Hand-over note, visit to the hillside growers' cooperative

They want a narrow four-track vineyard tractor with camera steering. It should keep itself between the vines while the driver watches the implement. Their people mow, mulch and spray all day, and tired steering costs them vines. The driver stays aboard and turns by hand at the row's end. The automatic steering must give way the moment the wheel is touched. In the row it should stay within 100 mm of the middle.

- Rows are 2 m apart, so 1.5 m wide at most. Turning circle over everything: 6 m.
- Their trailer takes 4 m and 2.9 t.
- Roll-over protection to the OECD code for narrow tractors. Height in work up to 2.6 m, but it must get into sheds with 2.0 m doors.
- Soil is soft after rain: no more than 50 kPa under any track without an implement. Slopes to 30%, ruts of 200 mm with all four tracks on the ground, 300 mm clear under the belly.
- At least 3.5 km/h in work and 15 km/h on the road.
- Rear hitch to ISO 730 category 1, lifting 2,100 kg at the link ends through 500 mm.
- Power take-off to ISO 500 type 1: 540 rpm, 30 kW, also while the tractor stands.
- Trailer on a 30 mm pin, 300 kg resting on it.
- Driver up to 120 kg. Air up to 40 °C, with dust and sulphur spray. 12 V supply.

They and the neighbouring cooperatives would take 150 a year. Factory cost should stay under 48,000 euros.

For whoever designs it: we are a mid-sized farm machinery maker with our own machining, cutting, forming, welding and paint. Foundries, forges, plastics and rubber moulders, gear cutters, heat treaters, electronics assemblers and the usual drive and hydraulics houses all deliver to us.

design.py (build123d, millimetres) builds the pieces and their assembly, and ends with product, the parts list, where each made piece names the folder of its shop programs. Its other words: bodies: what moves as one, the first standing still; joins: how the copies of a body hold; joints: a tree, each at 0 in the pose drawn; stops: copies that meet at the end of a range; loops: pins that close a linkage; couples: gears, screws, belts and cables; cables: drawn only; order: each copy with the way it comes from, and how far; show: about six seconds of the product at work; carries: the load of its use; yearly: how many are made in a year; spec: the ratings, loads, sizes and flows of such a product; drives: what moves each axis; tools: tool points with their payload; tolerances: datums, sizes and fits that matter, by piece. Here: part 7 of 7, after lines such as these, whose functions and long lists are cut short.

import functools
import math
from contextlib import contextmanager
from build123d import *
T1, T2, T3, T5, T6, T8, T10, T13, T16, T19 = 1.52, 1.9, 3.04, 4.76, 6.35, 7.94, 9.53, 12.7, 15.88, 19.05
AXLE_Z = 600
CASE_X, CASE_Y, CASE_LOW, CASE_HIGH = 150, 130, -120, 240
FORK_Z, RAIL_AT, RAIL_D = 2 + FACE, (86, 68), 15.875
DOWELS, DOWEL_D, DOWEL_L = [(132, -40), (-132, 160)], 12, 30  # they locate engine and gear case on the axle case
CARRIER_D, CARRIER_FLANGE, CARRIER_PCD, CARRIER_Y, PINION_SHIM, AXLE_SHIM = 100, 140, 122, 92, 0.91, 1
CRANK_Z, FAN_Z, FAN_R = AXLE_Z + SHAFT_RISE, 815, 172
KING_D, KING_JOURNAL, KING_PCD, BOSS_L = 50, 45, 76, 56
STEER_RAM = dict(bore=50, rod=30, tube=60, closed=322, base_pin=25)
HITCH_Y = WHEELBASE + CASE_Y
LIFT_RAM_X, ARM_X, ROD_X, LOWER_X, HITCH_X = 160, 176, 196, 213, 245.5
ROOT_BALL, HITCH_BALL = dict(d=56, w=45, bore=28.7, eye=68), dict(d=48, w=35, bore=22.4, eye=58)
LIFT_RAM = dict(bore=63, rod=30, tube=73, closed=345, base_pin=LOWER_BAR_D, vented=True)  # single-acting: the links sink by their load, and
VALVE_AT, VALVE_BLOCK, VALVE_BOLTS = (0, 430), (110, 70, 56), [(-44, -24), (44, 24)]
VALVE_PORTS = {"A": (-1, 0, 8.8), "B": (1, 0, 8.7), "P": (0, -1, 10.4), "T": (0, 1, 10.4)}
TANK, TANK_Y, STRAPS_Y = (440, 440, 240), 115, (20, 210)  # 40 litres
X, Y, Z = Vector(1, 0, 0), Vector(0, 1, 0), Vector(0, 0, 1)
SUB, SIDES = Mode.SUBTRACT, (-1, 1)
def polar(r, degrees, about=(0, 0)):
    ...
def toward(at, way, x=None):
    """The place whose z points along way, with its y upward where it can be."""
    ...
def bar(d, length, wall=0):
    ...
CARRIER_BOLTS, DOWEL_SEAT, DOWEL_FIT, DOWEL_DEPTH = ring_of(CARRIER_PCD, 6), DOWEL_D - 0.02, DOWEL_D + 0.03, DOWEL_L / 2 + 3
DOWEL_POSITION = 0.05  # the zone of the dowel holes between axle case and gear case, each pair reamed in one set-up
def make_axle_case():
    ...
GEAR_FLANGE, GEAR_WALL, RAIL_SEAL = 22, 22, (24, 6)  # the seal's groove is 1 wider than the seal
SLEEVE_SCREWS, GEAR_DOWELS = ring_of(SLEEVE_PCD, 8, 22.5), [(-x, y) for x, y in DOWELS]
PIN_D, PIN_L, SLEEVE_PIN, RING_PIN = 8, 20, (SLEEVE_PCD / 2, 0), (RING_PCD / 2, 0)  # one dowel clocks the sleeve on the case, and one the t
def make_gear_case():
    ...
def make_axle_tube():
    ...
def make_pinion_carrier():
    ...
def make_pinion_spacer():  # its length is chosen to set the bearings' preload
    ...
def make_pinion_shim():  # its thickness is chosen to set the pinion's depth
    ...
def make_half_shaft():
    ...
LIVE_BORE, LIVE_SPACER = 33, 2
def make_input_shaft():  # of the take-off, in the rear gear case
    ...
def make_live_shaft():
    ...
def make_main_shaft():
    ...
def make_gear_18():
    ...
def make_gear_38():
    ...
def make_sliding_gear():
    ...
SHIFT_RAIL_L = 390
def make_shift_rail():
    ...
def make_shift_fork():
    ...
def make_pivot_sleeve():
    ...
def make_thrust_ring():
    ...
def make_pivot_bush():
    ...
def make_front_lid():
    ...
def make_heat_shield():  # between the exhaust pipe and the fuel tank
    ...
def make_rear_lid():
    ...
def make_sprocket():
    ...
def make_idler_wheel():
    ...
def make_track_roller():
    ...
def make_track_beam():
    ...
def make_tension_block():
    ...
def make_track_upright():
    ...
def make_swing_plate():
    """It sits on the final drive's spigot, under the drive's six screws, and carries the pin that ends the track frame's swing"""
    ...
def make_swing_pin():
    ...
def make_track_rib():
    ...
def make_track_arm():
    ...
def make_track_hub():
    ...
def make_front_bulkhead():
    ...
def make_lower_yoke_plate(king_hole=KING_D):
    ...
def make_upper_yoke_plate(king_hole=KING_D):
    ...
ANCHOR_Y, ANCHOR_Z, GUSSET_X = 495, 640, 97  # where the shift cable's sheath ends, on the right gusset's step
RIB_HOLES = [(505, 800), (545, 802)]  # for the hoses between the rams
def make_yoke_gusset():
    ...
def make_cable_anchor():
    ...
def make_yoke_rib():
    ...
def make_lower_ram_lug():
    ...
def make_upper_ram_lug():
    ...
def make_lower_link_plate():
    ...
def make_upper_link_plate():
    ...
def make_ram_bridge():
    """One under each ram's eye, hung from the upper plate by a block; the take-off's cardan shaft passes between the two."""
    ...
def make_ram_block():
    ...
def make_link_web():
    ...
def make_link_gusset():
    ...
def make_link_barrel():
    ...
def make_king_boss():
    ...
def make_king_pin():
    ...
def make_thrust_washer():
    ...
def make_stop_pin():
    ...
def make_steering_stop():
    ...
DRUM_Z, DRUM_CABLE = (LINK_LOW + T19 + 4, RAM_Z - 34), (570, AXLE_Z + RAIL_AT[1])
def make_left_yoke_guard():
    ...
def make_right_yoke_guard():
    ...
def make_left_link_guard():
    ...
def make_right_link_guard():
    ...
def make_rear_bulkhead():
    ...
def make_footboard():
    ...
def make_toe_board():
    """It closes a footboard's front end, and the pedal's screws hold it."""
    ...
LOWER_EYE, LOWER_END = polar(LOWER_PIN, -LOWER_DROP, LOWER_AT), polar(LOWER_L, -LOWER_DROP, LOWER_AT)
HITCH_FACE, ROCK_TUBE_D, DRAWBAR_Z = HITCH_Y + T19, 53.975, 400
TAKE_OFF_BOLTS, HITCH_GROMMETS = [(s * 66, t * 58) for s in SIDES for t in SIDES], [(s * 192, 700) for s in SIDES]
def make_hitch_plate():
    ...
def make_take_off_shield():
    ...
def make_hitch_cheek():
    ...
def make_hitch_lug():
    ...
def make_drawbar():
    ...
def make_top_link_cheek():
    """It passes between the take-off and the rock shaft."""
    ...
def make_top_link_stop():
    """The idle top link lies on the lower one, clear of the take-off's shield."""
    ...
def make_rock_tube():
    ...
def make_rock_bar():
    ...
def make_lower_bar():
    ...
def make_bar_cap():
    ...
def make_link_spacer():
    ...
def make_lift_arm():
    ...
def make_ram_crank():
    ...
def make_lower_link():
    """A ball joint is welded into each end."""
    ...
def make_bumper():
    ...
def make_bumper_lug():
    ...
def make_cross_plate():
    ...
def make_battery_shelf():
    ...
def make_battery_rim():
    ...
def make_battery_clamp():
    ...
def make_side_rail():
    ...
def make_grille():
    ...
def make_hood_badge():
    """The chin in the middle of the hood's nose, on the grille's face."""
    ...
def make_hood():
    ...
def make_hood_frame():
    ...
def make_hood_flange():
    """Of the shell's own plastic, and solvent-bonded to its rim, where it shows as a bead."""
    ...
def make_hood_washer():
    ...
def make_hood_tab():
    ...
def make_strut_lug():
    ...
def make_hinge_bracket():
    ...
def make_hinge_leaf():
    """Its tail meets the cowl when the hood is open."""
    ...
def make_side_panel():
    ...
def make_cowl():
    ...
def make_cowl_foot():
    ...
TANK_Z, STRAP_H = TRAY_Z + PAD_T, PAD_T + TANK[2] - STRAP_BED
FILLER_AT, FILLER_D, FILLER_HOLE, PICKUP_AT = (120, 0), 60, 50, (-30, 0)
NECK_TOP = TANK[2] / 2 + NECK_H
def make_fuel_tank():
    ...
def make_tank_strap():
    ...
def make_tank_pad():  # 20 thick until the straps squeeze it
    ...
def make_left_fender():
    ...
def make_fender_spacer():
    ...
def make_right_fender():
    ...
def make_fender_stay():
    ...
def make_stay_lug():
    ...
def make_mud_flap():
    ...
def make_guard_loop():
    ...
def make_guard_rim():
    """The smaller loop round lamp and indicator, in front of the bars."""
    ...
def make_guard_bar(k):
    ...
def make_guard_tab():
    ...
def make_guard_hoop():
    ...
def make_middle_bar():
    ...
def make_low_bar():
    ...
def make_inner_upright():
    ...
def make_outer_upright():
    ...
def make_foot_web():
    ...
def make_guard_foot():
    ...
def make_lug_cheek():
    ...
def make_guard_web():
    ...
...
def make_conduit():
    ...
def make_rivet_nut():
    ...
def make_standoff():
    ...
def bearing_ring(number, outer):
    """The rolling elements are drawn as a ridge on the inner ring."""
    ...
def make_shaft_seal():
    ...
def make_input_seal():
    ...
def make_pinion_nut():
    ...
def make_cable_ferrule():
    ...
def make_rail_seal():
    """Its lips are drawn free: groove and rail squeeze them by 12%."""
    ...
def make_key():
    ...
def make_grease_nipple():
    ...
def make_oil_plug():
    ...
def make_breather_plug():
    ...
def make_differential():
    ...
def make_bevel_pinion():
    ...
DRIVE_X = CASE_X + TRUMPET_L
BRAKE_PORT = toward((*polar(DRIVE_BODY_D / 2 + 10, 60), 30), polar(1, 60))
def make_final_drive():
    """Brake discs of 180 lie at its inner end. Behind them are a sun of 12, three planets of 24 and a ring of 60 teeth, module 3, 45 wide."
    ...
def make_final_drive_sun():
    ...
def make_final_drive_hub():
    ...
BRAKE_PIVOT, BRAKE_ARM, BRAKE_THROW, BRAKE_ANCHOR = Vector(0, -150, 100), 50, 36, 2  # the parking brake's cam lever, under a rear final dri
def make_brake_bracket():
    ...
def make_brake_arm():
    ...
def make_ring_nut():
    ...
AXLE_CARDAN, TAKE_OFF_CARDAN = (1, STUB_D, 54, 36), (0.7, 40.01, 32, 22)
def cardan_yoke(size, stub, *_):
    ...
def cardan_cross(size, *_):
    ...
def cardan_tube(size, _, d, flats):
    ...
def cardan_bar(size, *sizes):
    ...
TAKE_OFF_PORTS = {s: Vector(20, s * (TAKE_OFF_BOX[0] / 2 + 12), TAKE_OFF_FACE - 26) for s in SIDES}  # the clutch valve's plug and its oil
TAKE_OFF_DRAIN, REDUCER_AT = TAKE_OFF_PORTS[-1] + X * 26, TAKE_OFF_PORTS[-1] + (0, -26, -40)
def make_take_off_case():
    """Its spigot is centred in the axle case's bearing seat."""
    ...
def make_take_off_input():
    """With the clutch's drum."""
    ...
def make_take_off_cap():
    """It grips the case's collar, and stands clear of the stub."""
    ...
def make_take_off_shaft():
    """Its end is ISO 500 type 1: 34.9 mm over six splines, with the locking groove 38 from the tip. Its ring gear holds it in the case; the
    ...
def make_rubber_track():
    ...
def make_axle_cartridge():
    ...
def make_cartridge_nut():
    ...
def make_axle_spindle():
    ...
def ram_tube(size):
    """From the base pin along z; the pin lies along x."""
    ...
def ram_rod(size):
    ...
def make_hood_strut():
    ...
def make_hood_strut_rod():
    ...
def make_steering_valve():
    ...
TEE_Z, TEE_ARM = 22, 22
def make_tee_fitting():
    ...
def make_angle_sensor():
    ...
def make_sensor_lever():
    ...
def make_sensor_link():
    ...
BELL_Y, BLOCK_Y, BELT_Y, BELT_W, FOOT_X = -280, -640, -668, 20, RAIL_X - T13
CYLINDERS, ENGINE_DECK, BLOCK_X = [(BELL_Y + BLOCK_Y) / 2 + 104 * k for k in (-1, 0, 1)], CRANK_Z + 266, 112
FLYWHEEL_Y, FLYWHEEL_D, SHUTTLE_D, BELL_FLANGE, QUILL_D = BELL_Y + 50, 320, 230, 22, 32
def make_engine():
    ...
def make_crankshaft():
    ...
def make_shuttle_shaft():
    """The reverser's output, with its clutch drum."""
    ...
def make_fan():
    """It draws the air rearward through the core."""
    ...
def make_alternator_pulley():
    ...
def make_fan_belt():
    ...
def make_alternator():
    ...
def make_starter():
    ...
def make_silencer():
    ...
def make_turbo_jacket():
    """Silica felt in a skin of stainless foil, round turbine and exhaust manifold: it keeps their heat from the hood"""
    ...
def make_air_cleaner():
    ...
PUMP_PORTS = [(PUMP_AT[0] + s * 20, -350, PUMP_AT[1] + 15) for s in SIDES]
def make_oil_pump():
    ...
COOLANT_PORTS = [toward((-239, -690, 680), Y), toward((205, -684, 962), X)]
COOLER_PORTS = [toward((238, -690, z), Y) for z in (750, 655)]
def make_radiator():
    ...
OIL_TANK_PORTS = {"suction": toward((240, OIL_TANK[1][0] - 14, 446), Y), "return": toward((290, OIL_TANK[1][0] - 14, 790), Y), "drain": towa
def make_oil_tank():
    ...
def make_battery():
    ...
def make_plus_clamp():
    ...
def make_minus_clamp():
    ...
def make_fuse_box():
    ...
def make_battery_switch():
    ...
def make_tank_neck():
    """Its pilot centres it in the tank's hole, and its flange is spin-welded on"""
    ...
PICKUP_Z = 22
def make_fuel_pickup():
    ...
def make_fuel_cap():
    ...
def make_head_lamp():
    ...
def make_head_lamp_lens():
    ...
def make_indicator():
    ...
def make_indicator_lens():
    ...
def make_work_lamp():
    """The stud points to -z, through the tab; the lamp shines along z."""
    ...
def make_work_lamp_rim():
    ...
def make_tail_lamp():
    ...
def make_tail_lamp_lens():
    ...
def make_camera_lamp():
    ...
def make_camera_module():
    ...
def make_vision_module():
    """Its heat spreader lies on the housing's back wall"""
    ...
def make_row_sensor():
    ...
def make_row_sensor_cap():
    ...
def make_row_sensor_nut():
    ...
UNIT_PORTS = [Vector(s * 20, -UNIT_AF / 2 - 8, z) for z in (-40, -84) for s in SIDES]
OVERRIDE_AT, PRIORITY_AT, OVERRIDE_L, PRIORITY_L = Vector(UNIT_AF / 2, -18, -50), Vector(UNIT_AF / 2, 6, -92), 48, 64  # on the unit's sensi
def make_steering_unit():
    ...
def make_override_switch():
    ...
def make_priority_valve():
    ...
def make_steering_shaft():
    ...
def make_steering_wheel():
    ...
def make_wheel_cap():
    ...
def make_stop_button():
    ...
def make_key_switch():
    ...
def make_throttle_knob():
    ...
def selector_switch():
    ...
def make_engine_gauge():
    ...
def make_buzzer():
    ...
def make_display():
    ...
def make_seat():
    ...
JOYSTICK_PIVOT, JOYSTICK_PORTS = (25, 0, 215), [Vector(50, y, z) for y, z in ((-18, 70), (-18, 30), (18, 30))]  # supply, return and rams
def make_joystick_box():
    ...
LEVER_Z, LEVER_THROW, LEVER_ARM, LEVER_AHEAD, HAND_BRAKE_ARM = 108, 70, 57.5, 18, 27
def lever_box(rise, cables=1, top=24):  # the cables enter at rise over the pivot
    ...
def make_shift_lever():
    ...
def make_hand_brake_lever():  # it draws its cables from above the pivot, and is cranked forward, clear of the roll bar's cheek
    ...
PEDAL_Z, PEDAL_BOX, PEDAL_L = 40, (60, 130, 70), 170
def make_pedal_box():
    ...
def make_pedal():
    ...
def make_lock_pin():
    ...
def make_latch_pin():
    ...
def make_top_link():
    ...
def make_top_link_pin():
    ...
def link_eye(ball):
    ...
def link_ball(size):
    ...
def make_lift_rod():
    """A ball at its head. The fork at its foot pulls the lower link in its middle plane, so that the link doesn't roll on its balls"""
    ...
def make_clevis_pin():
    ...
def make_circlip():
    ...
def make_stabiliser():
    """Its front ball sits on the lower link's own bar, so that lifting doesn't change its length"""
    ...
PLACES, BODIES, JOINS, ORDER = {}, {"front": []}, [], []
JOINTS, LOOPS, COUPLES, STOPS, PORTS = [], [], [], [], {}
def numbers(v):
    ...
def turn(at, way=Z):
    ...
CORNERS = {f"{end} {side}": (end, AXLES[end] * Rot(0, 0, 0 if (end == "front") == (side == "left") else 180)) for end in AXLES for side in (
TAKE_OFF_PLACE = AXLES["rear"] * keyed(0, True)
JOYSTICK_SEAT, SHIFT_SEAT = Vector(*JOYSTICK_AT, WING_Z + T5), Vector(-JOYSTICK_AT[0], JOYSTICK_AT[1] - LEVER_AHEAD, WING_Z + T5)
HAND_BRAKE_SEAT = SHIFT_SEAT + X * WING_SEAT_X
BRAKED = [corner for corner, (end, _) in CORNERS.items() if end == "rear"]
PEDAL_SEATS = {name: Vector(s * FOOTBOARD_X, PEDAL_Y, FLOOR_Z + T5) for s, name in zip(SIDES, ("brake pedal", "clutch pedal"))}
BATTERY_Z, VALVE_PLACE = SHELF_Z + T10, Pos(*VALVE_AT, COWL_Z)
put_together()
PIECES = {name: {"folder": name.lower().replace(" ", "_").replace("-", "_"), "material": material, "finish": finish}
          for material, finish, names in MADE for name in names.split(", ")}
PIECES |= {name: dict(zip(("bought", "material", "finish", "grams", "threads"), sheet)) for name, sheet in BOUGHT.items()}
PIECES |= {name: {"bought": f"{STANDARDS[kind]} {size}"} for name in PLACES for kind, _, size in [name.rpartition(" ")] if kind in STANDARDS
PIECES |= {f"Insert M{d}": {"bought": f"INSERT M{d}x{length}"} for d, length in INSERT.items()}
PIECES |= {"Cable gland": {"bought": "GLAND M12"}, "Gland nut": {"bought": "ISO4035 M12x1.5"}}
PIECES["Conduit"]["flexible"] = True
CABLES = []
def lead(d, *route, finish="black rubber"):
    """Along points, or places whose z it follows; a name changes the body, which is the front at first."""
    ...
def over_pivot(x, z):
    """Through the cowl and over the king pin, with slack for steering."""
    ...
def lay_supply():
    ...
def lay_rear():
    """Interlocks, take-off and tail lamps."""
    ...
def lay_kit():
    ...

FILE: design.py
def lay_hoses():
    tees = {port: [VALVE_PLACE * toward(*port_mouth(port)) * toward((s * TEE_ARM, 0, TEE_Z), X) for s in SIDES] for port in VALVE_PORTS}
    unit_ports = [DECK * toward(port, Y) for port in UNIT_PORTS]
    lift_valve = [toward(JOYSTICK_SEAT + port, X) for port in JOYSTICK_PORTS]
    left, right = PORTS["left steering ram"], PORTS["right steering ram"]
    pressure, suction = (toward(port, Y) for port in PUMP_PORTS)
    lead(22, OIL_TANK_PORTS["suction"], (238, -10, 445), (236, -135, 520), (236, -190, 670), (234, -262, 728), suction)
    lead(13, pressure, (192, -290, 750), (205, -170, 862), (233, -90, 912), (234, 100, 912), (232, 310, 912), (150, 368, 885), tees["P"][1])
    lead(13, tees["T"][0], (100, 484, 872), (175, 430, 872), (233, 310, 888), (234, 100, 888), (233, -90, 888), (226, -170, 830), (240, -300, 784), (242, -450, 778), (238, -590, 758), COOLER_PORTS[0])
    lead(13, COOLER_PORTS[1], (244, -590, 652), (254, -450, 648), (256, -300, 650), (262, -190, 705), (282, -90, 768), OIL_TANK_PORTS["return"])
    lead(13, tees["P"][0], (-75, 368, 900), (-50, 385, 990), (-14, 470, 995), *over_pivot(-8, 12), unit_ports[0])
    lead(13, tees["T"][1], (-58, 480, 900), (-40, 478, 945), *over_pivot(-18, -6), unit_ports[1])
    to_lift = [[DECK * toward(PRIORITY_AT + X * PRIORITY_L, X), (150, 1030, 895), (110, 985, 865), (0, 990, 850)], [unit_ports[1], (10, 965, 1000), (-40, 940, 909)]]
    for k, z in enumerate((0, -26)):
        lead(13, "rear", *to_lift[k], (-120, 1000 + 30 * (1 - k), 864), (-200, 1180, 880 + z), (-255, 1340, 990 + 1.5 * z), lift_valve[k])
    x, z = HITCH_GROMMETS[0]
    port = next(at for at in (TAKE_OFF_PLACE * toward(port, Y) for port in TAKE_OFF_PORTS.values()) if at.position.X < 0)
    through = lambda rise: [toward((x, y, z + rise), Y) for y in (HITCH_Y - 12, HITCH_FACE + 2)]
    lead(8, "rear", lift_valve[0], (-262, 1372, 980), (-235, 1385, 900), (-205, 1440, 800), (-205, 1560, 765), *through(5), (-150, HITCH_FACE + 24, z + 2), port)
    lead(10, "rear", TAKE_OFF_PLACE * toward(TAKE_OFF_DRAIN, Y), (-155, HITCH_FACE + 24, z - 18), *through(-4.5)[::-1], (-190, 1560, 758), (-188, 1400, 780), (-185, 1200, 830), (-150, 1050, 835),
         (-70, 920, 900), "steer", (0, 800, 922), "front", (120, 660, 915), (250, 580, 815), (290, 450, 750), OIL_TANK_PORTS["drain"])
    for s, port, name, ports, other in ((-1, "A", "right", right, left), (1, "B", "left", left, right)):
        front, rear = sorted(tees[port], key=lambda at: at.position.Y)
        lead(13, front, (s * 120, 372, 868), (s * 200, 400, 830), (s * 222, 462, 775), f"{name} steering ram", ports[0])
        lead(13, f"{name} steering ram", ports[0], "front", (s * 205, 490, 790), (s * 135, 505 + 20 * (s > 0), 807),
             *[toward((u, *RIB_HOLES[s > 0]), X) for u in (s * 15, -s * 15)], (-s * 150, 570, 807), (-s * 205, 615, 785),
             f"{'left' if s < 0 else 'right'} steering ram", other[1])
        lead(13, rear, (s * 62, 485, 905), *over_pivot(6 + s * 10, -18), unit_ports[2 + (s > 0)])
    right, left = (PORTS[f"{side} lift ram"][0] for side in ("right", "left"))
    lead(13, "rear", lift_valve[2], (-255, 1425, 930), (-238, 1460, 810), (-290, 1660, 770), (-293, 1830, 690), (-225, 1895, 650), right.position + turn(right) * 70 + (-15, 0, 50), "right lift ram", right)
    lead(13, "right lift ram", right, "rear", *[(s * 112, right.position.Y + 55, 555) for s in SIDES], "left lift ram", left)
    lead(32, COOLANT_PORTS[0], (-205, -610, 745), toward((-BLOCK_X, -585, 800), X))  # coolant
    lead(32, COOLANT_PORTS[1], (125, -664, 1000), toward((50, BLOCK_Y + 4, 1035), Y))
    for s in SIDES:
        lead(8, toward((PICKUP_AT[0] + 5 * s, TANK_Y - 30, TANK_Z + TANK[2] / 2 + NECK_TOP + PICKUP_Z), Y), (6 * s, -70, 1122), (30 + 6 * s, -150, 1080), (60 + 8 * s, -205, 970),
             toward((60 + 8 * s, BELL_Y, 935), Y))  # fuel, feed and return
    forward = lambda s: ["rear", toward(PEDAL_SEATS["brake pedal" if s < 0 else "clutch pedal"] + (-s * PEDAL_BOX[0] / 2, -40, 62), X), (s * 190, 1000, 630), (s * 192, 1005, 790), (s * 110, 930, 895),
                         "steer", (s * 45, 800, 926), "front", (s * 130, 660, 905), (s * 240, 560, 820), (s * 240, 450, 715), (s * 188, 372, 690), (s * 150, 325, 690)]
    lead(6, *forward(1), (140, 240, 700), toward((159, 141, 742), Y), (165, 0, 752), (168, -130, 750), toward((SHUTTLE_D / 2, -190, CRANK_Z), X))
    brakes = {corner: frame * toward((DRIVE_X, 0, 0), X) * BRAKE_PORT for corner, (_, frame) in CORNERS.items()}
    tee = Vector(-150, 250, 690)
    lead(6, *forward(-1), tee)
    lead(6, tee, (-200, 120, 750), (-220, -20, 775), brakes["front right"])
    lead(6, tee, (-140, 245, 520), (-80, 245, 462), (80, 245, 462), (140, 235, 530), toward((159, 141, 700), Y), (190, 100, 750), brakes["front left"])
    rearward = ["rear", toward(PEDAL_SEATS["brake pedal"] + (0, PEDAL_BOX[1] / 2, 20), Y), (-215, 1160, 575), (-205, 1240, 620)]
    lead(6, *rearward, (-215, 1400, 720), (-220, 1530, 775), brakes["rear right"])
    lead(6, *rearward, (-160, 1330, 800), (0, 1330, 850), (160, 1330, 800), (215, 1430, 770), (220, 1570, 778), brakes["rear left"])
    rail_end = Vector(-RAIL_AT[0], 10 + SHIFT_RAIL_L, AXLE_Z + RAIL_AT[1])
    anchor, out = [toward((rail_end.X, y, rail_end.Z), Y) for y in (ANCHOR_Y - 4, ANCHOR_Y + 26)], toward((-GUSSET_X - T13, *DRUM_CABLE), (-1, 1, 0))
    lead(8, "gear shift", toward(rail_end, Y), "front", *anchor, out, (-215, 640, 730), (-190, 690, 870), "steer", (-20, 790, 935), "rear", (115, 945, 930), (215, 1100, 880), (290, 1215, 975),
         toward(SHIFT_SEAT + (0, -64, LEVER_Z - LEVER_ARM), Y), "shift lever", toward(SHIFT_SEAT + (0, *polar(LEVER_ARM, 270 - LEVER_THROW / 2, (0, LEVER_Z))), Y))
    for corner in BRAKED:
        drive, s = CORNERS[corner][1] * toward((DRIVE_X, 0, 0), X), 1 if "left" in corner else -1
        tip, eye = drive * Pos(BRAKE_PIVOT) * Rot(-BRAKE_THROW / 2, 0, 0) * Pos(0, -BRAKE_ARM, -8), lambda z: drive * Pos(0, BRAKE_PIVOT.Y - BRAKE_ARM, z)
        under = [(-100, 1535, 404), (0, 1470, 425), (150, 1405, 465)] if s < 0 else [(128, 1500, 408), (160, 1420, 450), (190, 1398, 510)]
        lead(8, f"{corner} brake", tip, "rear", eye(BRAKE_ANCHOR + 12), eye(BRAKE_ANCHOR - 10), *under, (205 + 6 * s, 1400, 620), (250 + 6 * s, 1385, 880), (268 + 6 * s, 1320, 1025), (370, 1245 + 6 * s, 1080),
             *[toward(HAND_BRAKE_SEAT + (0, y, LEVER_Z + HAND_BRAKE_ARM + 4.2 * s), Y) for y in (-80, -58)],
             "hand brake", toward(HAND_BRAKE_SEAT + (0, *polar(HAND_BRAKE_ARM, 90 + LEVER_THROW / 2, (0, LEVER_Z))), Y))


lay_supply()
lay_rear()
lay_kit()
lay_hoses()


def copies(piece, name):
    return [at * piece for at in PLACES[name]]


if __name__ == "__main__":
    assembly = Compound(children=[
        *copies(make_axle_case(), "Axle case"),  # Axle case
        *copies(make_axle_tube(), "Axle tube"),  # Axle tube
        *copies(make_half_shaft(), "Half shaft"),  # Half shaft
        *copies(make_main_shaft(), "Main shaft"),  # Main shaft
        *copies(make_input_shaft(), "Input shaft"),  # Input shaft
        *copies(make_gear_18(), "Gear 18"),  # Gear 18
        *copies(make_sliding_gear(), "Sliding gear"),  # Sliding gear
        *copies(make_shift_rail(), "Shift rail"),  # Shift rail
        *copies(make_shift_fork(), "Shift fork"),  # Shift fork
        *copies(make_gear_38(), "Gear 38"),  # Gear 38
        *copies(make_gear_case(), "Gear case"),  # Gear case
        *copies(make_front_bulkhead(), "Front bulkhead"),  # Front bulkhead
        *copies(make_lower_yoke_plate(), "Lower yoke plate"),  # Lower yoke plate
        *copies(make_yoke_gusset(), "Yoke gusset"),  # Yoke gusset
        *copies(make_lower_ram_lug(), "Lower ram lug"),  # Lower ram lug
        *copies(make_upper_ram_lug(), "Upper ram lug"),  # Upper ram lug
        *copies(make_yoke_rib(), "Yoke rib"),  # Yoke rib
        *copies(make_upper_yoke_plate(), "Upper yoke plate"),  # Upper yoke plate
        *copies(make_pivot_sleeve(), "Pivot sleeve"),  # Pivot sleeve
        *copies(make_thrust_ring(), "Thrust ring"),  # Thrust ring
        *copies(make_thrust_washer(), "Thrust washer"),  # Thrust washer
        *copies(make_rear_bulkhead(), "Rear bulkhead"),  # Rear bulkhead
        *copies(make_footboard(), "Footboard"),  # Footboard
        *copies(make_link_barrel(), "Link barrel"),  # Link barrel
        *copies(make_link_web(), "Link web"),  # Link web
        *copies(make_stop_pin(), "Stop pin"),  # Stop pin
        *copies(make_lower_link_plate(), "Lower link plate"),  # Lower link plate
        *copies(make_ram_bridge(), "Ram bridge"),  # Ram bridge
        *copies(make_upper_link_plate(), "Upper link plate"),  # Upper link plate
        *copies(make_king_boss(), "King boss"),  # King boss
        *copies(make_pivot_bush(), "Pivot bush"),  # Pivot bush
        *copies(make_king_pin(), "King pin"),  # King pin
        *copies(make_cross_plate(), "Cross plate"),  # Cross plate
        *copies(make_battery_rim(), "Battery rim"),  # Battery rim
        *copies(make_side_rail(), "Side rail"),  # Side rail
        *copies(make_battery_clamp(), "Battery clamp"),  # Battery clamp
        *copies(make_bumper(), "Bumper"),  # Bumper
        *copies(make_battery_shelf(), "Battery shelf"),  # Battery shelf
        *copies(make_front_lid(), "Front lid"),  # Front lid
        *copies(make_heat_shield(), "Heat shield"),  # Heat shield
        *copies(make_stay_lug(), "Stay lug"),  # Stay lug
        *copies(make_fuel_tank(), "Fuel tank"),  # Fuel tank
        *copies(make_tank_strap(), "Tank strap"),  # Tank strap
        *copies(make_valve_block(), "Valve block"),  # Valve block
        *copies(make_cowl(), "Cowl"),  # Cowl
        *copies(make_cowl_foot(), "Cowl foot"),  # Cowl foot
        *copies(make_strut_lug(), "Strut lug"),  # Strut lug
        *copies(make_hinge_bracket(), "Hinge bracket"),  # Hinge bracket
        *copies(make_module_box(), "Module box"),  # Module box
        *copies(make_steering_board(), "Steering board"),  # Steering board
        *copies(make_module_lid(), "Module lid"),  # Module lid
        *copies(make_sensor_post(), "Sensor post"),  # Sensor post
        *copies(make_hitch_plate(), "Hitch plate"),  # Hitch plate
        *copies(make_drawbar(), "Drawbar"),  # Drawbar
        *copies(make_hitch_cheek(), "Hitch cheek"),  # Hitch cheek
        *copies(make_hitch_lug(), "Hitch lug"),  # Hitch lug
        *copies(make_top_link_cheek(), "Top link cheek"),  # Top link cheek
        *copies(make_rock_tube(), "Rock tube"),  # Rock tube
        *copies(make_ram_crank(), "Ram crank"),  # Ram crank
        *copies(make_lift_arm(), "Lift arm"),  # Lift arm
        *copies(make_rock_bar(), "Rock bar"),  # Rock bar
        *copies(make_bar_cap(), "Bar cap"),  # Bar cap
        *copies(make_lower_link(), "Lower link"),  # Lower link
        *copies(make_link_spacer(), "Link spacer"),  # Link spacer
        *copies(make_lower_bar(), "Lower bar"),  # Lower bar
        *copies(make_lift_rod(), "Lift rod"),  # Lift rod
        *copies(make_rear_lid(), "Rear lid"),  # Rear lid
        *copies(make_roll_bar_cheek(), "Roll bar cheek"),  # Roll bar cheek
        *copies(make_seat_rail(), "Seat rail"),  # Seat rail
        *copies(make_roll_bar_leg(), "Roll bar leg"),  # Roll bar leg
        *copies(make_roll_bar_hinge(), "Roll bar hinge"),  # Roll bar hinge
        *copies(make_roll_bar(), "Roll bar"),  # Roll bar
        *copies(make_number_plate(), "Number plate"),  # Number plate
        *copies(make_lamp_tab(), "Lamp tab"),  # Lamp tab
        *copies(make_leg_clamp(), "Leg clamp"),  # Leg clamp
        *copies(make_rear_fender(), "Rear fender"),  # Rear fender
        *copies(make_dash_plate(), "Dash plate"),  # Dash plate
        *copies(make_dash_cover(), "Dash cover"),  # Dash cover
        *copies(make_terminal_post(), "Terminal post"),  # Terminal post
        *copies(make_terminal_case(), "Terminal case"),  # Terminal case
        *copies(make_terminal_bezel(), "Terminal bezel"),  # Terminal bezel
        *copies(make_track_hub(), "Track hub"),  # Track hub
        *copies(make_track_upright(), "Track upright"),  # Track upright
        *copies(make_track_arm(), "Track arm"),  # Track arm
        *copies(make_track_rib(), "Track rib"),  # Track rib
        *copies(make_track_beam(), "Track beam"),  # Track beam
        *copies(make_tension_block(), "Tension block"),  # Tension block
        *copies(make_idler_wheel(), "Idler wheel"),  # Idler wheel
        *copies(make_track_roller(), "Track roller"),  # Track roller
        *copies(make_sprocket(), "Sprocket"),  # Sprocket
        *copies(make_grille(), "Grille"),  # Grille
        *copies(make_hood_badge(), "Hood badge"),  # Hood badge
        *copies(make_right_fender(), "Right fender"),  # Right fender
        *copies(make_fender_spacer(), "Fender spacer"),  # Fender spacer
        *copies(make_guard_loop(), "Guard loop"),  # Guard loop
        *copies(make_guard_bar(0), "Guard bar 1"),  # Guard bar 1
        *copies(make_guard_bar(1), "Guard bar 2"),  # Guard bar 2
        *copies(make_guard_bar(2), "Guard bar 3"),  # Guard bar 3
        *copies(make_guard_bar(3), "Guard bar 4"),  # Guard bar 4
        *copies(make_guard_bar(4), "Guard bar 5"),  # Guard bar 5
        *copies(make_guard_bar(5), "Guard bar 6"),  # Guard bar 6
        *copies(make_guard_tab(), "Guard tab"),  # Guard tab
        *copies(make_side_panel(), "Side panel"),  # Side panel
        *copies(make_fender_stay(), "Fender stay"),  # Fender stay
        *copies(make_mud_flap(), "Mud flap"),  # Mud flap
        *copies(make_left_fender(), "Left fender"),  # Left fender
        *copies(make_hood_frame(), "Hood frame"),  # Hood frame
        *copies(make_hood_tab(), "Hood tab"),  # Hood tab
        *copies(make_hinge_leaf(), "Hinge leaf"),  # Hinge leaf
        *copies(make_hood(), "Hood"),  # Hood
        *copies(make_bumper_lug(), "Bumper lug"),  # Bumper lug
        *copies(make_inner_upright(), "Inner upright"),  # Inner upright
        *copies(make_guard_web(), "Guard web"),  # Guard web
        *copies(make_post_face(), "Post face"),  # Post face
        *copies(make_middle_bar(), "Middle bar"),  # Middle bar
        *copies(make_low_bar(), "Low bar"),  # Low bar
        *copies(make_outer_upright(), "Outer upright"),  # Outer upright
        *copies(make_post_side(), "Post side"),  # Post side
        *copies(make_weight_plate(), "Weight plate"),  # Weight plate
        *copies(make_post_cap(), "Post cap"),  # Post cap
        *copies(make_foot_web(), "Foot web"),  # Foot web
        *copies(make_guard_foot(), "Guard foot"),  # Guard foot
        *copies(make_lug_cheek(), "Lug cheek"),  # Lug cheek
        *copies(make_guard_hoop(), "Guard hoop"),  # Guard hoop
        *copies(make_platform_post(), "Platform post"),  # Platform post
        *copies(make_guard_spacer(), "Guard spacer"),  # Guard spacer
        *copies(make_right_weight(), "Right weight"),  # Right weight
        *copies(make_left_weight(), "Left weight"),  # Left weight
        *copies(make_platform(), "Platform"),  # Platform
        *copies(make_sensor_bracket(), "Sensor bracket"),  # Sensor bracket
        *copies(make_mast_foot(), "Mast foot"),  # Mast foot
        *copies(make_mast(), "Mast"),  # Mast
        *copies(make_mast_gusset(), "Mast gusset"),  # Mast gusset
        *copies(make_tilt_bracket(), "Tilt bracket"),  # Tilt bracket
        *copies(make_tilt_tongue(), "Tilt tongue"),  # Tilt tongue
        *copies(make_camera_housing(), "Camera housing"),  # Camera housing
        *copies(make_camera_face(), "Camera face"),  # Camera face
        *copies(make_lamp_ring(), "Lamp ring"),  # Lamp ring
        *copies(make_lens_hood(), "Lens hood"),  # Lens hood
        *copies(make_camera_board(), "Camera board"),  # Camera board
        *copies(make_camera_base(), "Camera base"),  # Camera base
        *copies(make_tilt_cheek(), "Tilt cheek"),  # Tilt cheek
        *copies(make_cable_shield(), "Cable shield"),  # Cable shield
        *copies(make_cable_clamp(), "Cable clamp"),  # Cable clamp
        *copies(make_pinion_carrier(), "Pinion carrier"),  # Pinion carrier
        *copies(make_pinion_spacer(), "Pinion spacer"),  # Pinion spacer
        *copies(make_pinion_shim(), "Pinion shim"),  # Pinion shim
        *copies(make_steering_stop(), "Steering stop"),  # Steering stop
        *copies(make_cable_anchor(), "Cable anchor"),  # Cable anchor
        *copies(make_ram_block(), "Ram block"),  # Ram block
        *copies(make_link_gusset(), "Link gusset"),  # Link gusset
        *copies(make_take_off_shield(), "Take-off shield"),  # Take-off shield
        *copies(make_roll_bar_beam(), "Roll bar beam"),  # Roll bar beam
        *copies(make_hinge_pad(), "Hinge pad"),  # Hinge pad
        *copies(make_leg_guard(), "Leg guard"),  # Leg guard
        *copies(make_hood_flange(), "Hood flange"),  # Hood flange
        *copies(make_hood_washer(), "Hood washer"),  # Hood washer
        *copies(make_guard_rim(), "Guard rim"),  # Guard rim
        *copies(make_oil_plug(), "Oil plug"),  # Oil plug
        *copies(make_breather_plug(), "Breather plug"),  # Breather plug
        *copies(bearing_ring("6210", True), "Bearing 6210 outer"),  # Bearing 6210 outer
        *copies(bearing_ring("6210", False), "Bearing 6210 inner"),  # Bearing 6210 inner
        *copies(make_bevel_pinion(), "Bevel pinion"),  # Bevel pinion
        *copies(make_differential(), "Differential"),  # Differential
        *copies(bearing_ring("30209", True), "Bearing 30209 outer"),  # Bearing 30209 outer
        *copies(bearing_ring("30209", False), "Bearing 30209 inner"),  # Bearing 30209 inner
        *copies(make_final_drive(), "Final drive"),  # Final drive
        *copies(make_final_drive_hub(), "Final drive hub"),  # Final drive hub
        *copies(make_final_drive_sun(), "Final drive sun"),  # Final drive sun
        *copies(make_engine(), "Engine"),  # Engine
        *copies(make_crankshaft(), "Crankshaft"),  # Crankshaft
        *copies(make_alternator(), "Alternator"),  # Alternator
        *copies(make_starter(), "Starter"),  # Starter
        *copies(make_silencer(), "Silencer"),  # Silencer
        *copies(make_turbo_jacket(), "Turbo jacket"),  # Turbo jacket
        *copies(make_air_cleaner(), "Air cleaner"),  # Air cleaner
        *copies(make_oil_pump(), "Oil pump"),  # Oil pump
        *copies(make_fan_belt(), "Fan belt"),  # Fan belt
        *copies(make_alternator_pulley(), "Alternator pulley"),  # Alternator pulley
        *copies(make_fan(), "Fan"),  # Fan
        *copies(make_key(), "Key"),  # Key
        *copies(bearing_ring("6306", True), "Bearing 6306 outer"),  # Bearing 6306 outer
        *copies(bearing_ring("6306", False), "Bearing 6306 inner"),  # Bearing 6306 inner
        *copies(make_rail_seal(), "Rail seal"),  # Rail seal
        *copies(make_shaft_seal(), "Shaft seal"),  # Shaft seal
        *copies(make_take_off_shaft(), "Take-off shaft"),  # Take-off shaft
        *copies(sleeve(KING_JOURNAL, KING_JOURNAL + 5, 40), "King bush"),  # King bush
        *copies(make_grease_nipple(), "Grease nipple"),  # Grease nipple
        *copies(cardan_yoke(*AXLE_CARDAN), "Cardan yoke"),  # Cardan yoke
        *copies(cardan_yoke(*TAKE_OFF_CARDAN), "Upper cardan yoke"),  # Upper cardan yoke
        *copies(cardan_cross(*AXLE_CARDAN), "Cardan cross"),  # Cardan cross
        *copies(cardan_cross(*TAKE_OFF_CARDAN), "Upper cardan cross"),  # Upper cardan cross
        *copies(cardan_tube(*AXLE_CARDAN), "Cardan tube"),  # Cardan tube
        *copies(cardan_tube(*TAKE_OFF_CARDAN), "Upper cardan tube"),  # Upper cardan tube
        *copies(cardan_bar(*AXLE_CARDAN), "Cardan bar"),  # Cardan bar
        *copies(cardan_bar(*TAKE_OFF_CARDAN), "Upper cardan bar"),  # Upper cardan bar
        *copies(ram_tube(STEER_RAM), "Steering ram"),  # Steering ram
        *copies(ram_rod(STEER_RAM), "Steering ram rod"),  # Steering ram rod
        *copies(shoulder_screw(25, 45), "Shoulder screw 25x45"),  # Shoulder screw 25x45
        *copies(make_fuse_box(), "Fuse box"),  # Fuse box
        *copies(make_radiator(), "Radiator"),  # Radiator
        *copies(make_battery(), "Battery"),  # Battery
        *copies(make_plus_clamp(), "Plus clamp"),  # Plus clamp
        *copies(make_minus_clamp(), "Minus clamp"),  # Minus clamp
        *copies(make_tank_pad(), "Tank pad"),  # Tank pad
        *copies(make_tank_neck(), "Tank neck"),  # Tank neck
        *copies(make_fuel_cap(), "Fuel cap"),  # Fuel cap
        *copies(make_fuel_pickup(), "Fuel pickup"),  # Fuel pickup
        *copies(make_tee_fitting(), "Tee fitting"),  # Tee fitting
        *copies(make_steering_valve(), "Steering valve"),  # Steering valve
        *copies(cable_bush(90), "Cable bush 90"),  # Cable bush 90
        *copies(make_angle_sensor(), "Angle sensor"),  # Angle sensor
        *copies(make_sensor_lever(), "Sensor lever"),  # Sensor lever
        *copies(make_sensor_link(), "Sensor link"),  # Sensor link
        *copies(shoulder_screw(8, 10), "Shoulder screw 8x10"),  # Shoulder screw 8x10
        *copies(make_pedal_box(), "Pedal box"),  # Pedal box
        *copies(make_pedal(), "Pedal"),  # Pedal
        *copies(make_take_off_cap(), "Take-off cap"),  # Take-off cap
        *copies(make_top_link(), "Top link"),  # Top link
        *copies(ram_tube(LIFT_RAM), "Lift ram"),  # Lift ram
        *copies(ram_rod(LIFT_RAM), "Lift ram rod"),  # Lift ram rod
        *copies(shoulder_screw(25, 52), "Shoulder screw 25x52"),  # Shoulder screw 25x52
        *copies(shoulder_screw(25, 18), "Shoulder screw 25x18"),  # Shoulder screw 25x18
        *copies(make_work_lamp(), "Work lamp"),  # Work lamp
        *copies(make_work_lamp_rim(), "Work lamp rim"),  # Work lamp rim
        *copies(make_lock_pin(), "Lock pin"),  # Lock pin
        *copies(make_joystick_box(), "Joystick box"),  # Joystick box
        *copies(lever_box(-LEVER_ARM), "Shift box"),  # Shift box
        *copies(lever_box(HAND_BRAKE_ARM, 2, 44), "Hand brake box"),  # Hand brake box
        *copies(make_shift_lever(), "Shift lever"),  # Shift lever
        *copies(make_seat(), "Seat"),  # Seat
        *copies(cable_bush(24), "Cable bush 24"),  # Cable bush 24
        *copies(make_steering_unit(), "Steering unit"),  # Steering unit
        *copies(make_steering_shaft(), "Steering shaft"),  # Steering shaft
        *copies(make_stop_button(), "Stop button"),  # Stop button
        *copies(sleeve(22.4, 30, 6), "Switch nut"),  # Switch nut
        *copies(make_key_switch(), "Key switch"),  # Key switch
        *copies(make_throttle_knob(), "Throttle knob"),  # Throttle knob
        *copies(selector_switch(), "Indicator switch"),  # Indicator switch
        *copies(selector_switch(), "Reverser switch"),  # Reverser switch
        *copies(make_engine_gauge(), "Engine gauge"),  # Engine gauge
        *copies(sleeve(52.4, 62, 6), "Gauge nut"),  # Gauge nut
        *copies(make_steering_wheel(), "Steering wheel"),  # Steering wheel
        *copies(make_wheel_cap(), "Wheel cap"),  # Wheel cap
        *copies(make_buzzer(), "Buzzer"),  # Buzzer
        *copies(sleeve(24, 31, 6), "Buzzer nut"),  # Buzzer nut
        *copies(make_display(), "Display"),  # Display
        *copies(make_axle_cartridge(), "Axle cartridge"),  # Axle cartridge
        *copies(make_axle_spindle(), "Axle spindle"),  # Axle spindle
        *copies(make_cartridge_nut(), "Cartridge nut"),  # Cartridge nut
        *copies(make_ring_nut(), "Ring nut"),  # Ring nut
        *copies(make_rubber_track(), "Rubber track"),  # Rubber track
        *copies(cable_bush(20), "Cable bush 20"),  # Cable bush 20
        *copies(make_rivet_nut(), "Rivet nut"),  # Rivet nut
        *copies(make_head_lamp(), "Head lamp"),  # Head lamp
        *copies(make_head_lamp_lens(), "Head lamp lens"),  # Head lamp lens
        *copies(make_indicator(), "Indicator"),  # Indicator
        *copies(make_indicator_lens(), "Indicator lens"),  # Indicator lens
        *copies(cable_bush(14), "Cable bush 14"),  # Cable bush 14
        *copies(make_hood_strut(), "Hood strut"),  # Hood strut
        *copies(make_hood_strut_rod(), "Hood strut rod"),  # Hood strut rod
        *copies(shoulder_screw(8, 12), "Shoulder screw 8x12"),  # Shoulder screw 8x12
        *copies(make_latch_pin(), "Latch pin"),  # Latch pin
        *copies(make_row_sensor(), "Row sensor"),  # Row sensor
        *copies(make_row_sensor_cap(), "Row sensor cap"),  # Row sensor cap
        *copies(make_row_sensor_nut(), "Row sensor nut"),  # Row sensor nut
        *copies(make_camera_lamp(), "Camera lamp"),  # Camera lamp
        *copies(make_camera_module(), "Camera module"),  # Camera module
        *copies(make_standoff(), "Standoff"),  # Standoff
        *copies(cable_bush(9), "Cable bush 9"),  # Cable bush 9
        *copies(cable_bush(18), "Cable bush 18"),  # Cable bush 18
        *copies(make_pinion_nut(), "Pinion nut"),  # Pinion nut

        *copies(make_input_seal(), "Input seal"),  # Input seal
        *copies(make_cable_ferrule(), "Cable ferrule"),  # Cable ferrule
        *copies(make_flange_nut(), "Flange nut"),  # Flange nut
        *copies(make_brake_bracket(), "Brake bracket"),  # Brake bracket
        *copies(make_brake_arm(), "Brake arm"),  # Brake arm
        *copies(make_hand_brake_lever(), "Hand brake lever"),  # Hand brake lever
        *copies(make_take_off_case(), "Take-off case"),  # Take-off case
        *copies(make_take_off_input(), "Take-off input"),  # Take-off input
        *copies(make_stabiliser(), "Stabiliser"),  # Stabiliser
        *copies(make_clevis_pin(), "Clevis pin"),  # Clevis pin
        *copies(make_circlip(), "Circlip"),  # Circlip
        *copies(make_battery_switch(), "Battery switch"),  # Battery switch
        *copies(make_tail_lamp(), "Tail lamp"),  # Tail lamp
        *copies(make_tail_lamp_lens(), "Tail lamp lens"),  # Tail lamp lens
        *copies(make_vision_module(), "Vision module"),  # Vision module
        *copies(make_override_switch(), "Override switch"),  # Override switch
        *copies(make_priority_valve(), "Priority valve"),  # Priority valve
        *copies(sleeve(77, 84.8, AXLE_SHIM), "Axle shim"),  # Axle shim
        *copies(sleeve(13, 37, 3), "Wheel washer"),  # Wheel washer
        *copies(selector_switch(), "Take-off switch"),  # Take-off switch
        *copies(bearing_ring("32010", True), "Bearing 32010 outer"),  # Bearing 32010 outer
        *copies(bearing_ring("32010", False), "Bearing 32010 inner"),  # Bearing 32010 inner
        *copies(bearing_ring("6008", True), "Bearing 6008 outer"),  # Bearing 6008 outer
        *copies(bearing_ring("6008", False), "Bearing 6008 inner"),  # Bearing 6008 inner
        *copies(bar(DOWEL_D, DOWEL_L), "Dowel 12x30"),  # Dowel 12x30
        *copies(cap_screw(16, 40), "Cap screw M16x40"),  # Cap screw M16x40
        *copies(button_screw(8, 20), "Button screw M8x20"),  # Button screw M8x20
        *copies(hexagon_bolt(10, 25), "Bolt M10x25"),  # Bolt M10x25
        *copies(hexagon_bolt(10, 30), "Bolt M10x30"),  # Bolt M10x30
        *copies(hexagon_bolt(10, 35), "Bolt M10x35"),  # Bolt M10x35
        *copies(hexagon_bolt(10, 50), "Bolt M10x50"),  # Bolt M10x50
        *copies(hexagon_bolt(12, 25), "Bolt M12x25"),  # Bolt M12x25
        *copies(hexagon_bolt(12, 35), "Bolt M12x35"),  # Bolt M12x35
        *copies(hexagon_bolt(12, 65), "Bolt M12x65"),  # Bolt M12x65
        *copies(hexagon_bolt(12, 80), "Bolt M12x80"),  # Bolt M12x80
        *copies(hexagon_bolt(16, 30), "Bolt M16x30"),  # Bolt M16x30
        *copies(hexagon_bolt(16, 35), "Bolt M16x35"),  # Bolt M16x35
        *copies(hexagon_bolt(16, 40), "Bolt M16x40"),  # Bolt M16x40
        *copies(hexagon_bolt(16, 90), "Bolt M16x90"),  # Bolt M16x90
        *copies(hexagon_bolt(20, 50), "Bolt M20x50"),  # Bolt M20x50
        *copies(hexagon_bolt(6, 12), "Bolt M6x12"),  # Bolt M6x12
        *copies(hexagon_bolt(6, 16), "Bolt M6x16"),  # Bolt M6x16
        *copies(hexagon_bolt(8, 16), "Bolt M8x16"),  # Bolt M8x16
        *copies(hexagon_bolt(8, 20), "Bolt M8x20"),  # Bolt M8x20
        *copies(hexagon_bolt(8, 25), "Bolt M8x25"),  # Bolt M8x25
        *copies(hexagon_bolt(8, 30), "Bolt M8x30"),  # Bolt M8x30
        *copies(hexagon_bolt(8, 35), "Bolt M8x35"),  # Bolt M8x35
        *copies(hexagon_bolt(8, 65), "Bolt M8x65"),  # Bolt M8x65
        *copies(button_screw(3, 8), "Button screw M3x8"),  # Button screw M3x8
        *copies(button_screw(4, 10), "Button screw M4x10"),  # Button screw M4x10
        *copies(button_screw(4, 22), "Button screw M4x22"),  # Button screw M4x22
        *copies(button_screw(5, 12), "Button screw M5x12"),  # Button screw M5x12
        *copies(button_screw(6, 10), "Button screw M6x10"),  # Button screw M6x10
        *copies(button_screw(6, 12), "Button screw M6x12"),  # Button screw M6x12
        *copies(button_screw(6, 16), "Button screw M6x16"),  # Button screw M6x16
        *copies(make_cable_gland(), "Cable gland"),  # Cable gland
        *copies(cap_screw(12, 70), "Cap screw M12x70"),  # Cap screw M12x70
        *copies(cap_screw(5, 16), "Cap screw M5x16"),  # Cap screw M5x16
        *copies(cap_screw(5, 50), "Cap screw M5x50"),  # Cap screw M5x50
        *copies(cap_screw(8, 10), "Cap screw M8x10"),  # Cap screw M8x10
        *copies(cap_screw(8, 70), "Cap screw M8x70"),  # Cap screw M8x70
        *copies(nut(12, 6), "Gland nut"),  # Gland nut
        *copies(insert(6), "Insert M6"),  # Insert M6
        *copies(insert(8), "Insert M8"),  # Insert M8
        *copies(lock_nut(10), "Lock nut M10"),  # Lock nut M10
        *copies(lock_nut(12), "Lock nut M12"),  # Lock nut M12
        *copies(lock_nut(16), "Lock nut M16"),  # Lock nut M16
        *copies(lock_nut(6), "Lock nut M6"),  # Lock nut M6
        *copies(lock_nut(8), "Lock nut M8"),  # Lock nut M8
        *copies(nut(16), "Nut M16"),  # Nut M16
        *copies(stud(8, 30), "Stud M8x30"),  # Stud M8x30
        *copies(tapping_screw(2.9, 9.5), "Tapping screw 2.9x9.5"),  # Tapping screw 2.9x9.5
        *copies(tapping_screw(4.2, 16), "Tapping screw 4.2x16"),  # Tapping screw 4.2x16
        *copies(thin_nut(12), "Thin nut M12"),  # Thin nut M12
        *copies(thin_nut(20), "Thin nut M20"),  # Thin nut M20
        *copies(washer(10), "Washer M10"),  # Washer M10
        *copies(washer(16), "Washer M16"),  # Washer M16
        *copies(washer(6), "Washer M6"),  # Washer M6
        *copies(make_roll_bar_rear_cheek(), "Roll bar rear cheek"),  # Roll bar rear cheek
        *copies(make_roll_bar_arm(), "Roll bar arm"),  # Roll bar arm
        *copies(hexagon_bolt(16, 100), "Bolt M16x100"),  # Bolt M16x100
        *copies(make_swing_plate(), "Swing plate"),  # Swing plate
        *copies(make_swing_pin(), "Swing pin"),  # Swing pin
        *copies(cap_screw(12, 50), "Cap screw M12x50"),  # Cap screw M12x50
        *copies(hexagon_bolt(16, 200), "Bolt M16x200"),  # Bolt M16x200
        *copies(make_live_shaft(), "Live shaft"),  # Live shaft
        *copies(make_core_plug(), "Core plug"),  # Core plug
        *copies(bar(PIN_D, PIN_L), "Dowel 8x20"),  # Dowel 8x20
        *copies(sleeve(30.1, 40, LIVE_SPACER), "Distance ring"),  # Distance ring
        *copies(bearing_ring("6206", True), "Bearing 6206 outer"),  # Bearing 6206 outer
        *copies(bearing_ring("6206", False), "Bearing 6206 inner"),  # Bearing 6206 inner
        *copies(make_left_yoke_guard(), "Left yoke guard"),  # Left yoke guard
        *copies(make_right_yoke_guard(), "Right yoke guard"),  # Right yoke guard
        *copies(make_left_link_guard(), "Left link guard"),  # Left link guard
        *copies(make_right_link_guard(), "Right link guard"),  # Right link guard
        *copies(make_toe_board(), "Toe board"),  # Toe board
        *copies(link_eye(HITCH_BALL), "Link eye"),  # Link eye
        *copies(link_ball(HITCH_BALL), "Hitch ball"),  # Hitch ball
        *copies(link_eye(ROOT_BALL), "Root eye"),  # Root eye
        *copies(link_ball(ROOT_BALL), "Root ball"),  # Root ball
        *copies(make_top_link_stop(), "Top link stop"),  # Top link stop
        *copies(make_top_link_pin(), "Top link pin"),  # Top link pin
        *copies(make_shuttle_shaft(), "Shuttle shaft"),  # Shuttle shaft
        *copies(make_oil_tank(), "Oil tank"),  # Oil tank
        *copies(make_conduit(), "Conduit"),  # Conduit
        *copies(hexagon_bolt(6, 80), "Bolt M6x80"),  # Bolt M6x80
        *copies(hexagon_bolt(6, 85), "Bolt M6x85"),  # Bolt M6x85
    ])

SHOW = [
    (3000, 0, 0, 10, 1), (6000, 0, 70, 10, 1.1), (9600, 36, 70, 0, 1.3), (14400, -30, 70, 0, 1.6), (18000, 0, 0, 0, 1.3)]

# The valve block's four galleries, each from its fitting to the valve's face; the spool that opens and shuts them is inside the bought valve
GALLERIES = [{"of": "oil", "bar": 180, "bore": GALLERY_D - 1, "in": numbers((VALVE_PLACE * toward(*port_mouth(port)) * Pos(0, 0, -TEE_THREAD - 2)).position),
              "out": numbers((VALVE_PLACE * Pos(x * offset, y * offset, VALVE_BLOCK[2] - 2)).position)} for port, (x, y, offset) in VALVE_PORTS.items()]

TOLERANCES = {name: {"features": [{"at": list(at), "size": "H7", "position": DOWEL_POSITION} for at in spots]} for name, spots in (
    ("Axle case", [(x, CASE_Y - DOWEL_DEPTH / 2, z) for x, z in DOWELS]), ("Gear case", [(x, y, GEAR_FLANGE / 2) for x, y in GEAR_DOWELS]))}

product = {
    "name": "Four-track vineyard tractor with camera steering",
    "yearly": 150,
    "pieces": PIECES,
    "bodies": BODIES,
    "joins": JOINS,
    "joints": JOINTS,
    "stops": STOPS,
    "loops": LOOPS,
    "couples": COUPLES,
    "tolerances": TOLERANCES,
    # Steering and lift each have two rams, of which one is named; their torque is that of both at 180 bar, at the worst and the best angle, and their
    # brake is the valves' load-holding checks
    "drives": [
        {"joint": "engine", "by": ["Engine-1", "Crankshaft-1"], "rated": 265, "peak": 300, "speed": 13800},
        {"joint": "steer", "by": ["Steering ram-1", "Steering ram rod-1"], "rated": 4700, "peak": 6300, "speed": 20, "brake": True},
        {"joint": "lift", "by": ["Lift ram-1", "Lift ram rod-1"], "rated": 10700, "peak": 15000, "speed": 25, "brake": True}],
    "tools": [{"on": "Lower link-1", "at": [-LOWER_X, *numbers(LOWER_END)], "payload_kg": 1050}, {"on": "Lower link-2", "at": [LOWER_X, *numbers(LOWER_END)], "payload_kg": 1050}],
    "carries": [{"on": ["Seat-1"], "newtons": 1200}],
    "cables": CABLES,
    "order": ORDER,
    "show": [{"move": {"engine": engine, "steer": steer, "oscillation": 0, "lift": lift, "camera tilt": tilt, "steering wheel": 21 * steer}, "seconds": seconds, "steady": True}
             for engine, steer, lift, tilt, seconds in SHOW],
    "spec": {"volts": 12, "flows": GALLERIES, "grams": 2400000},
}
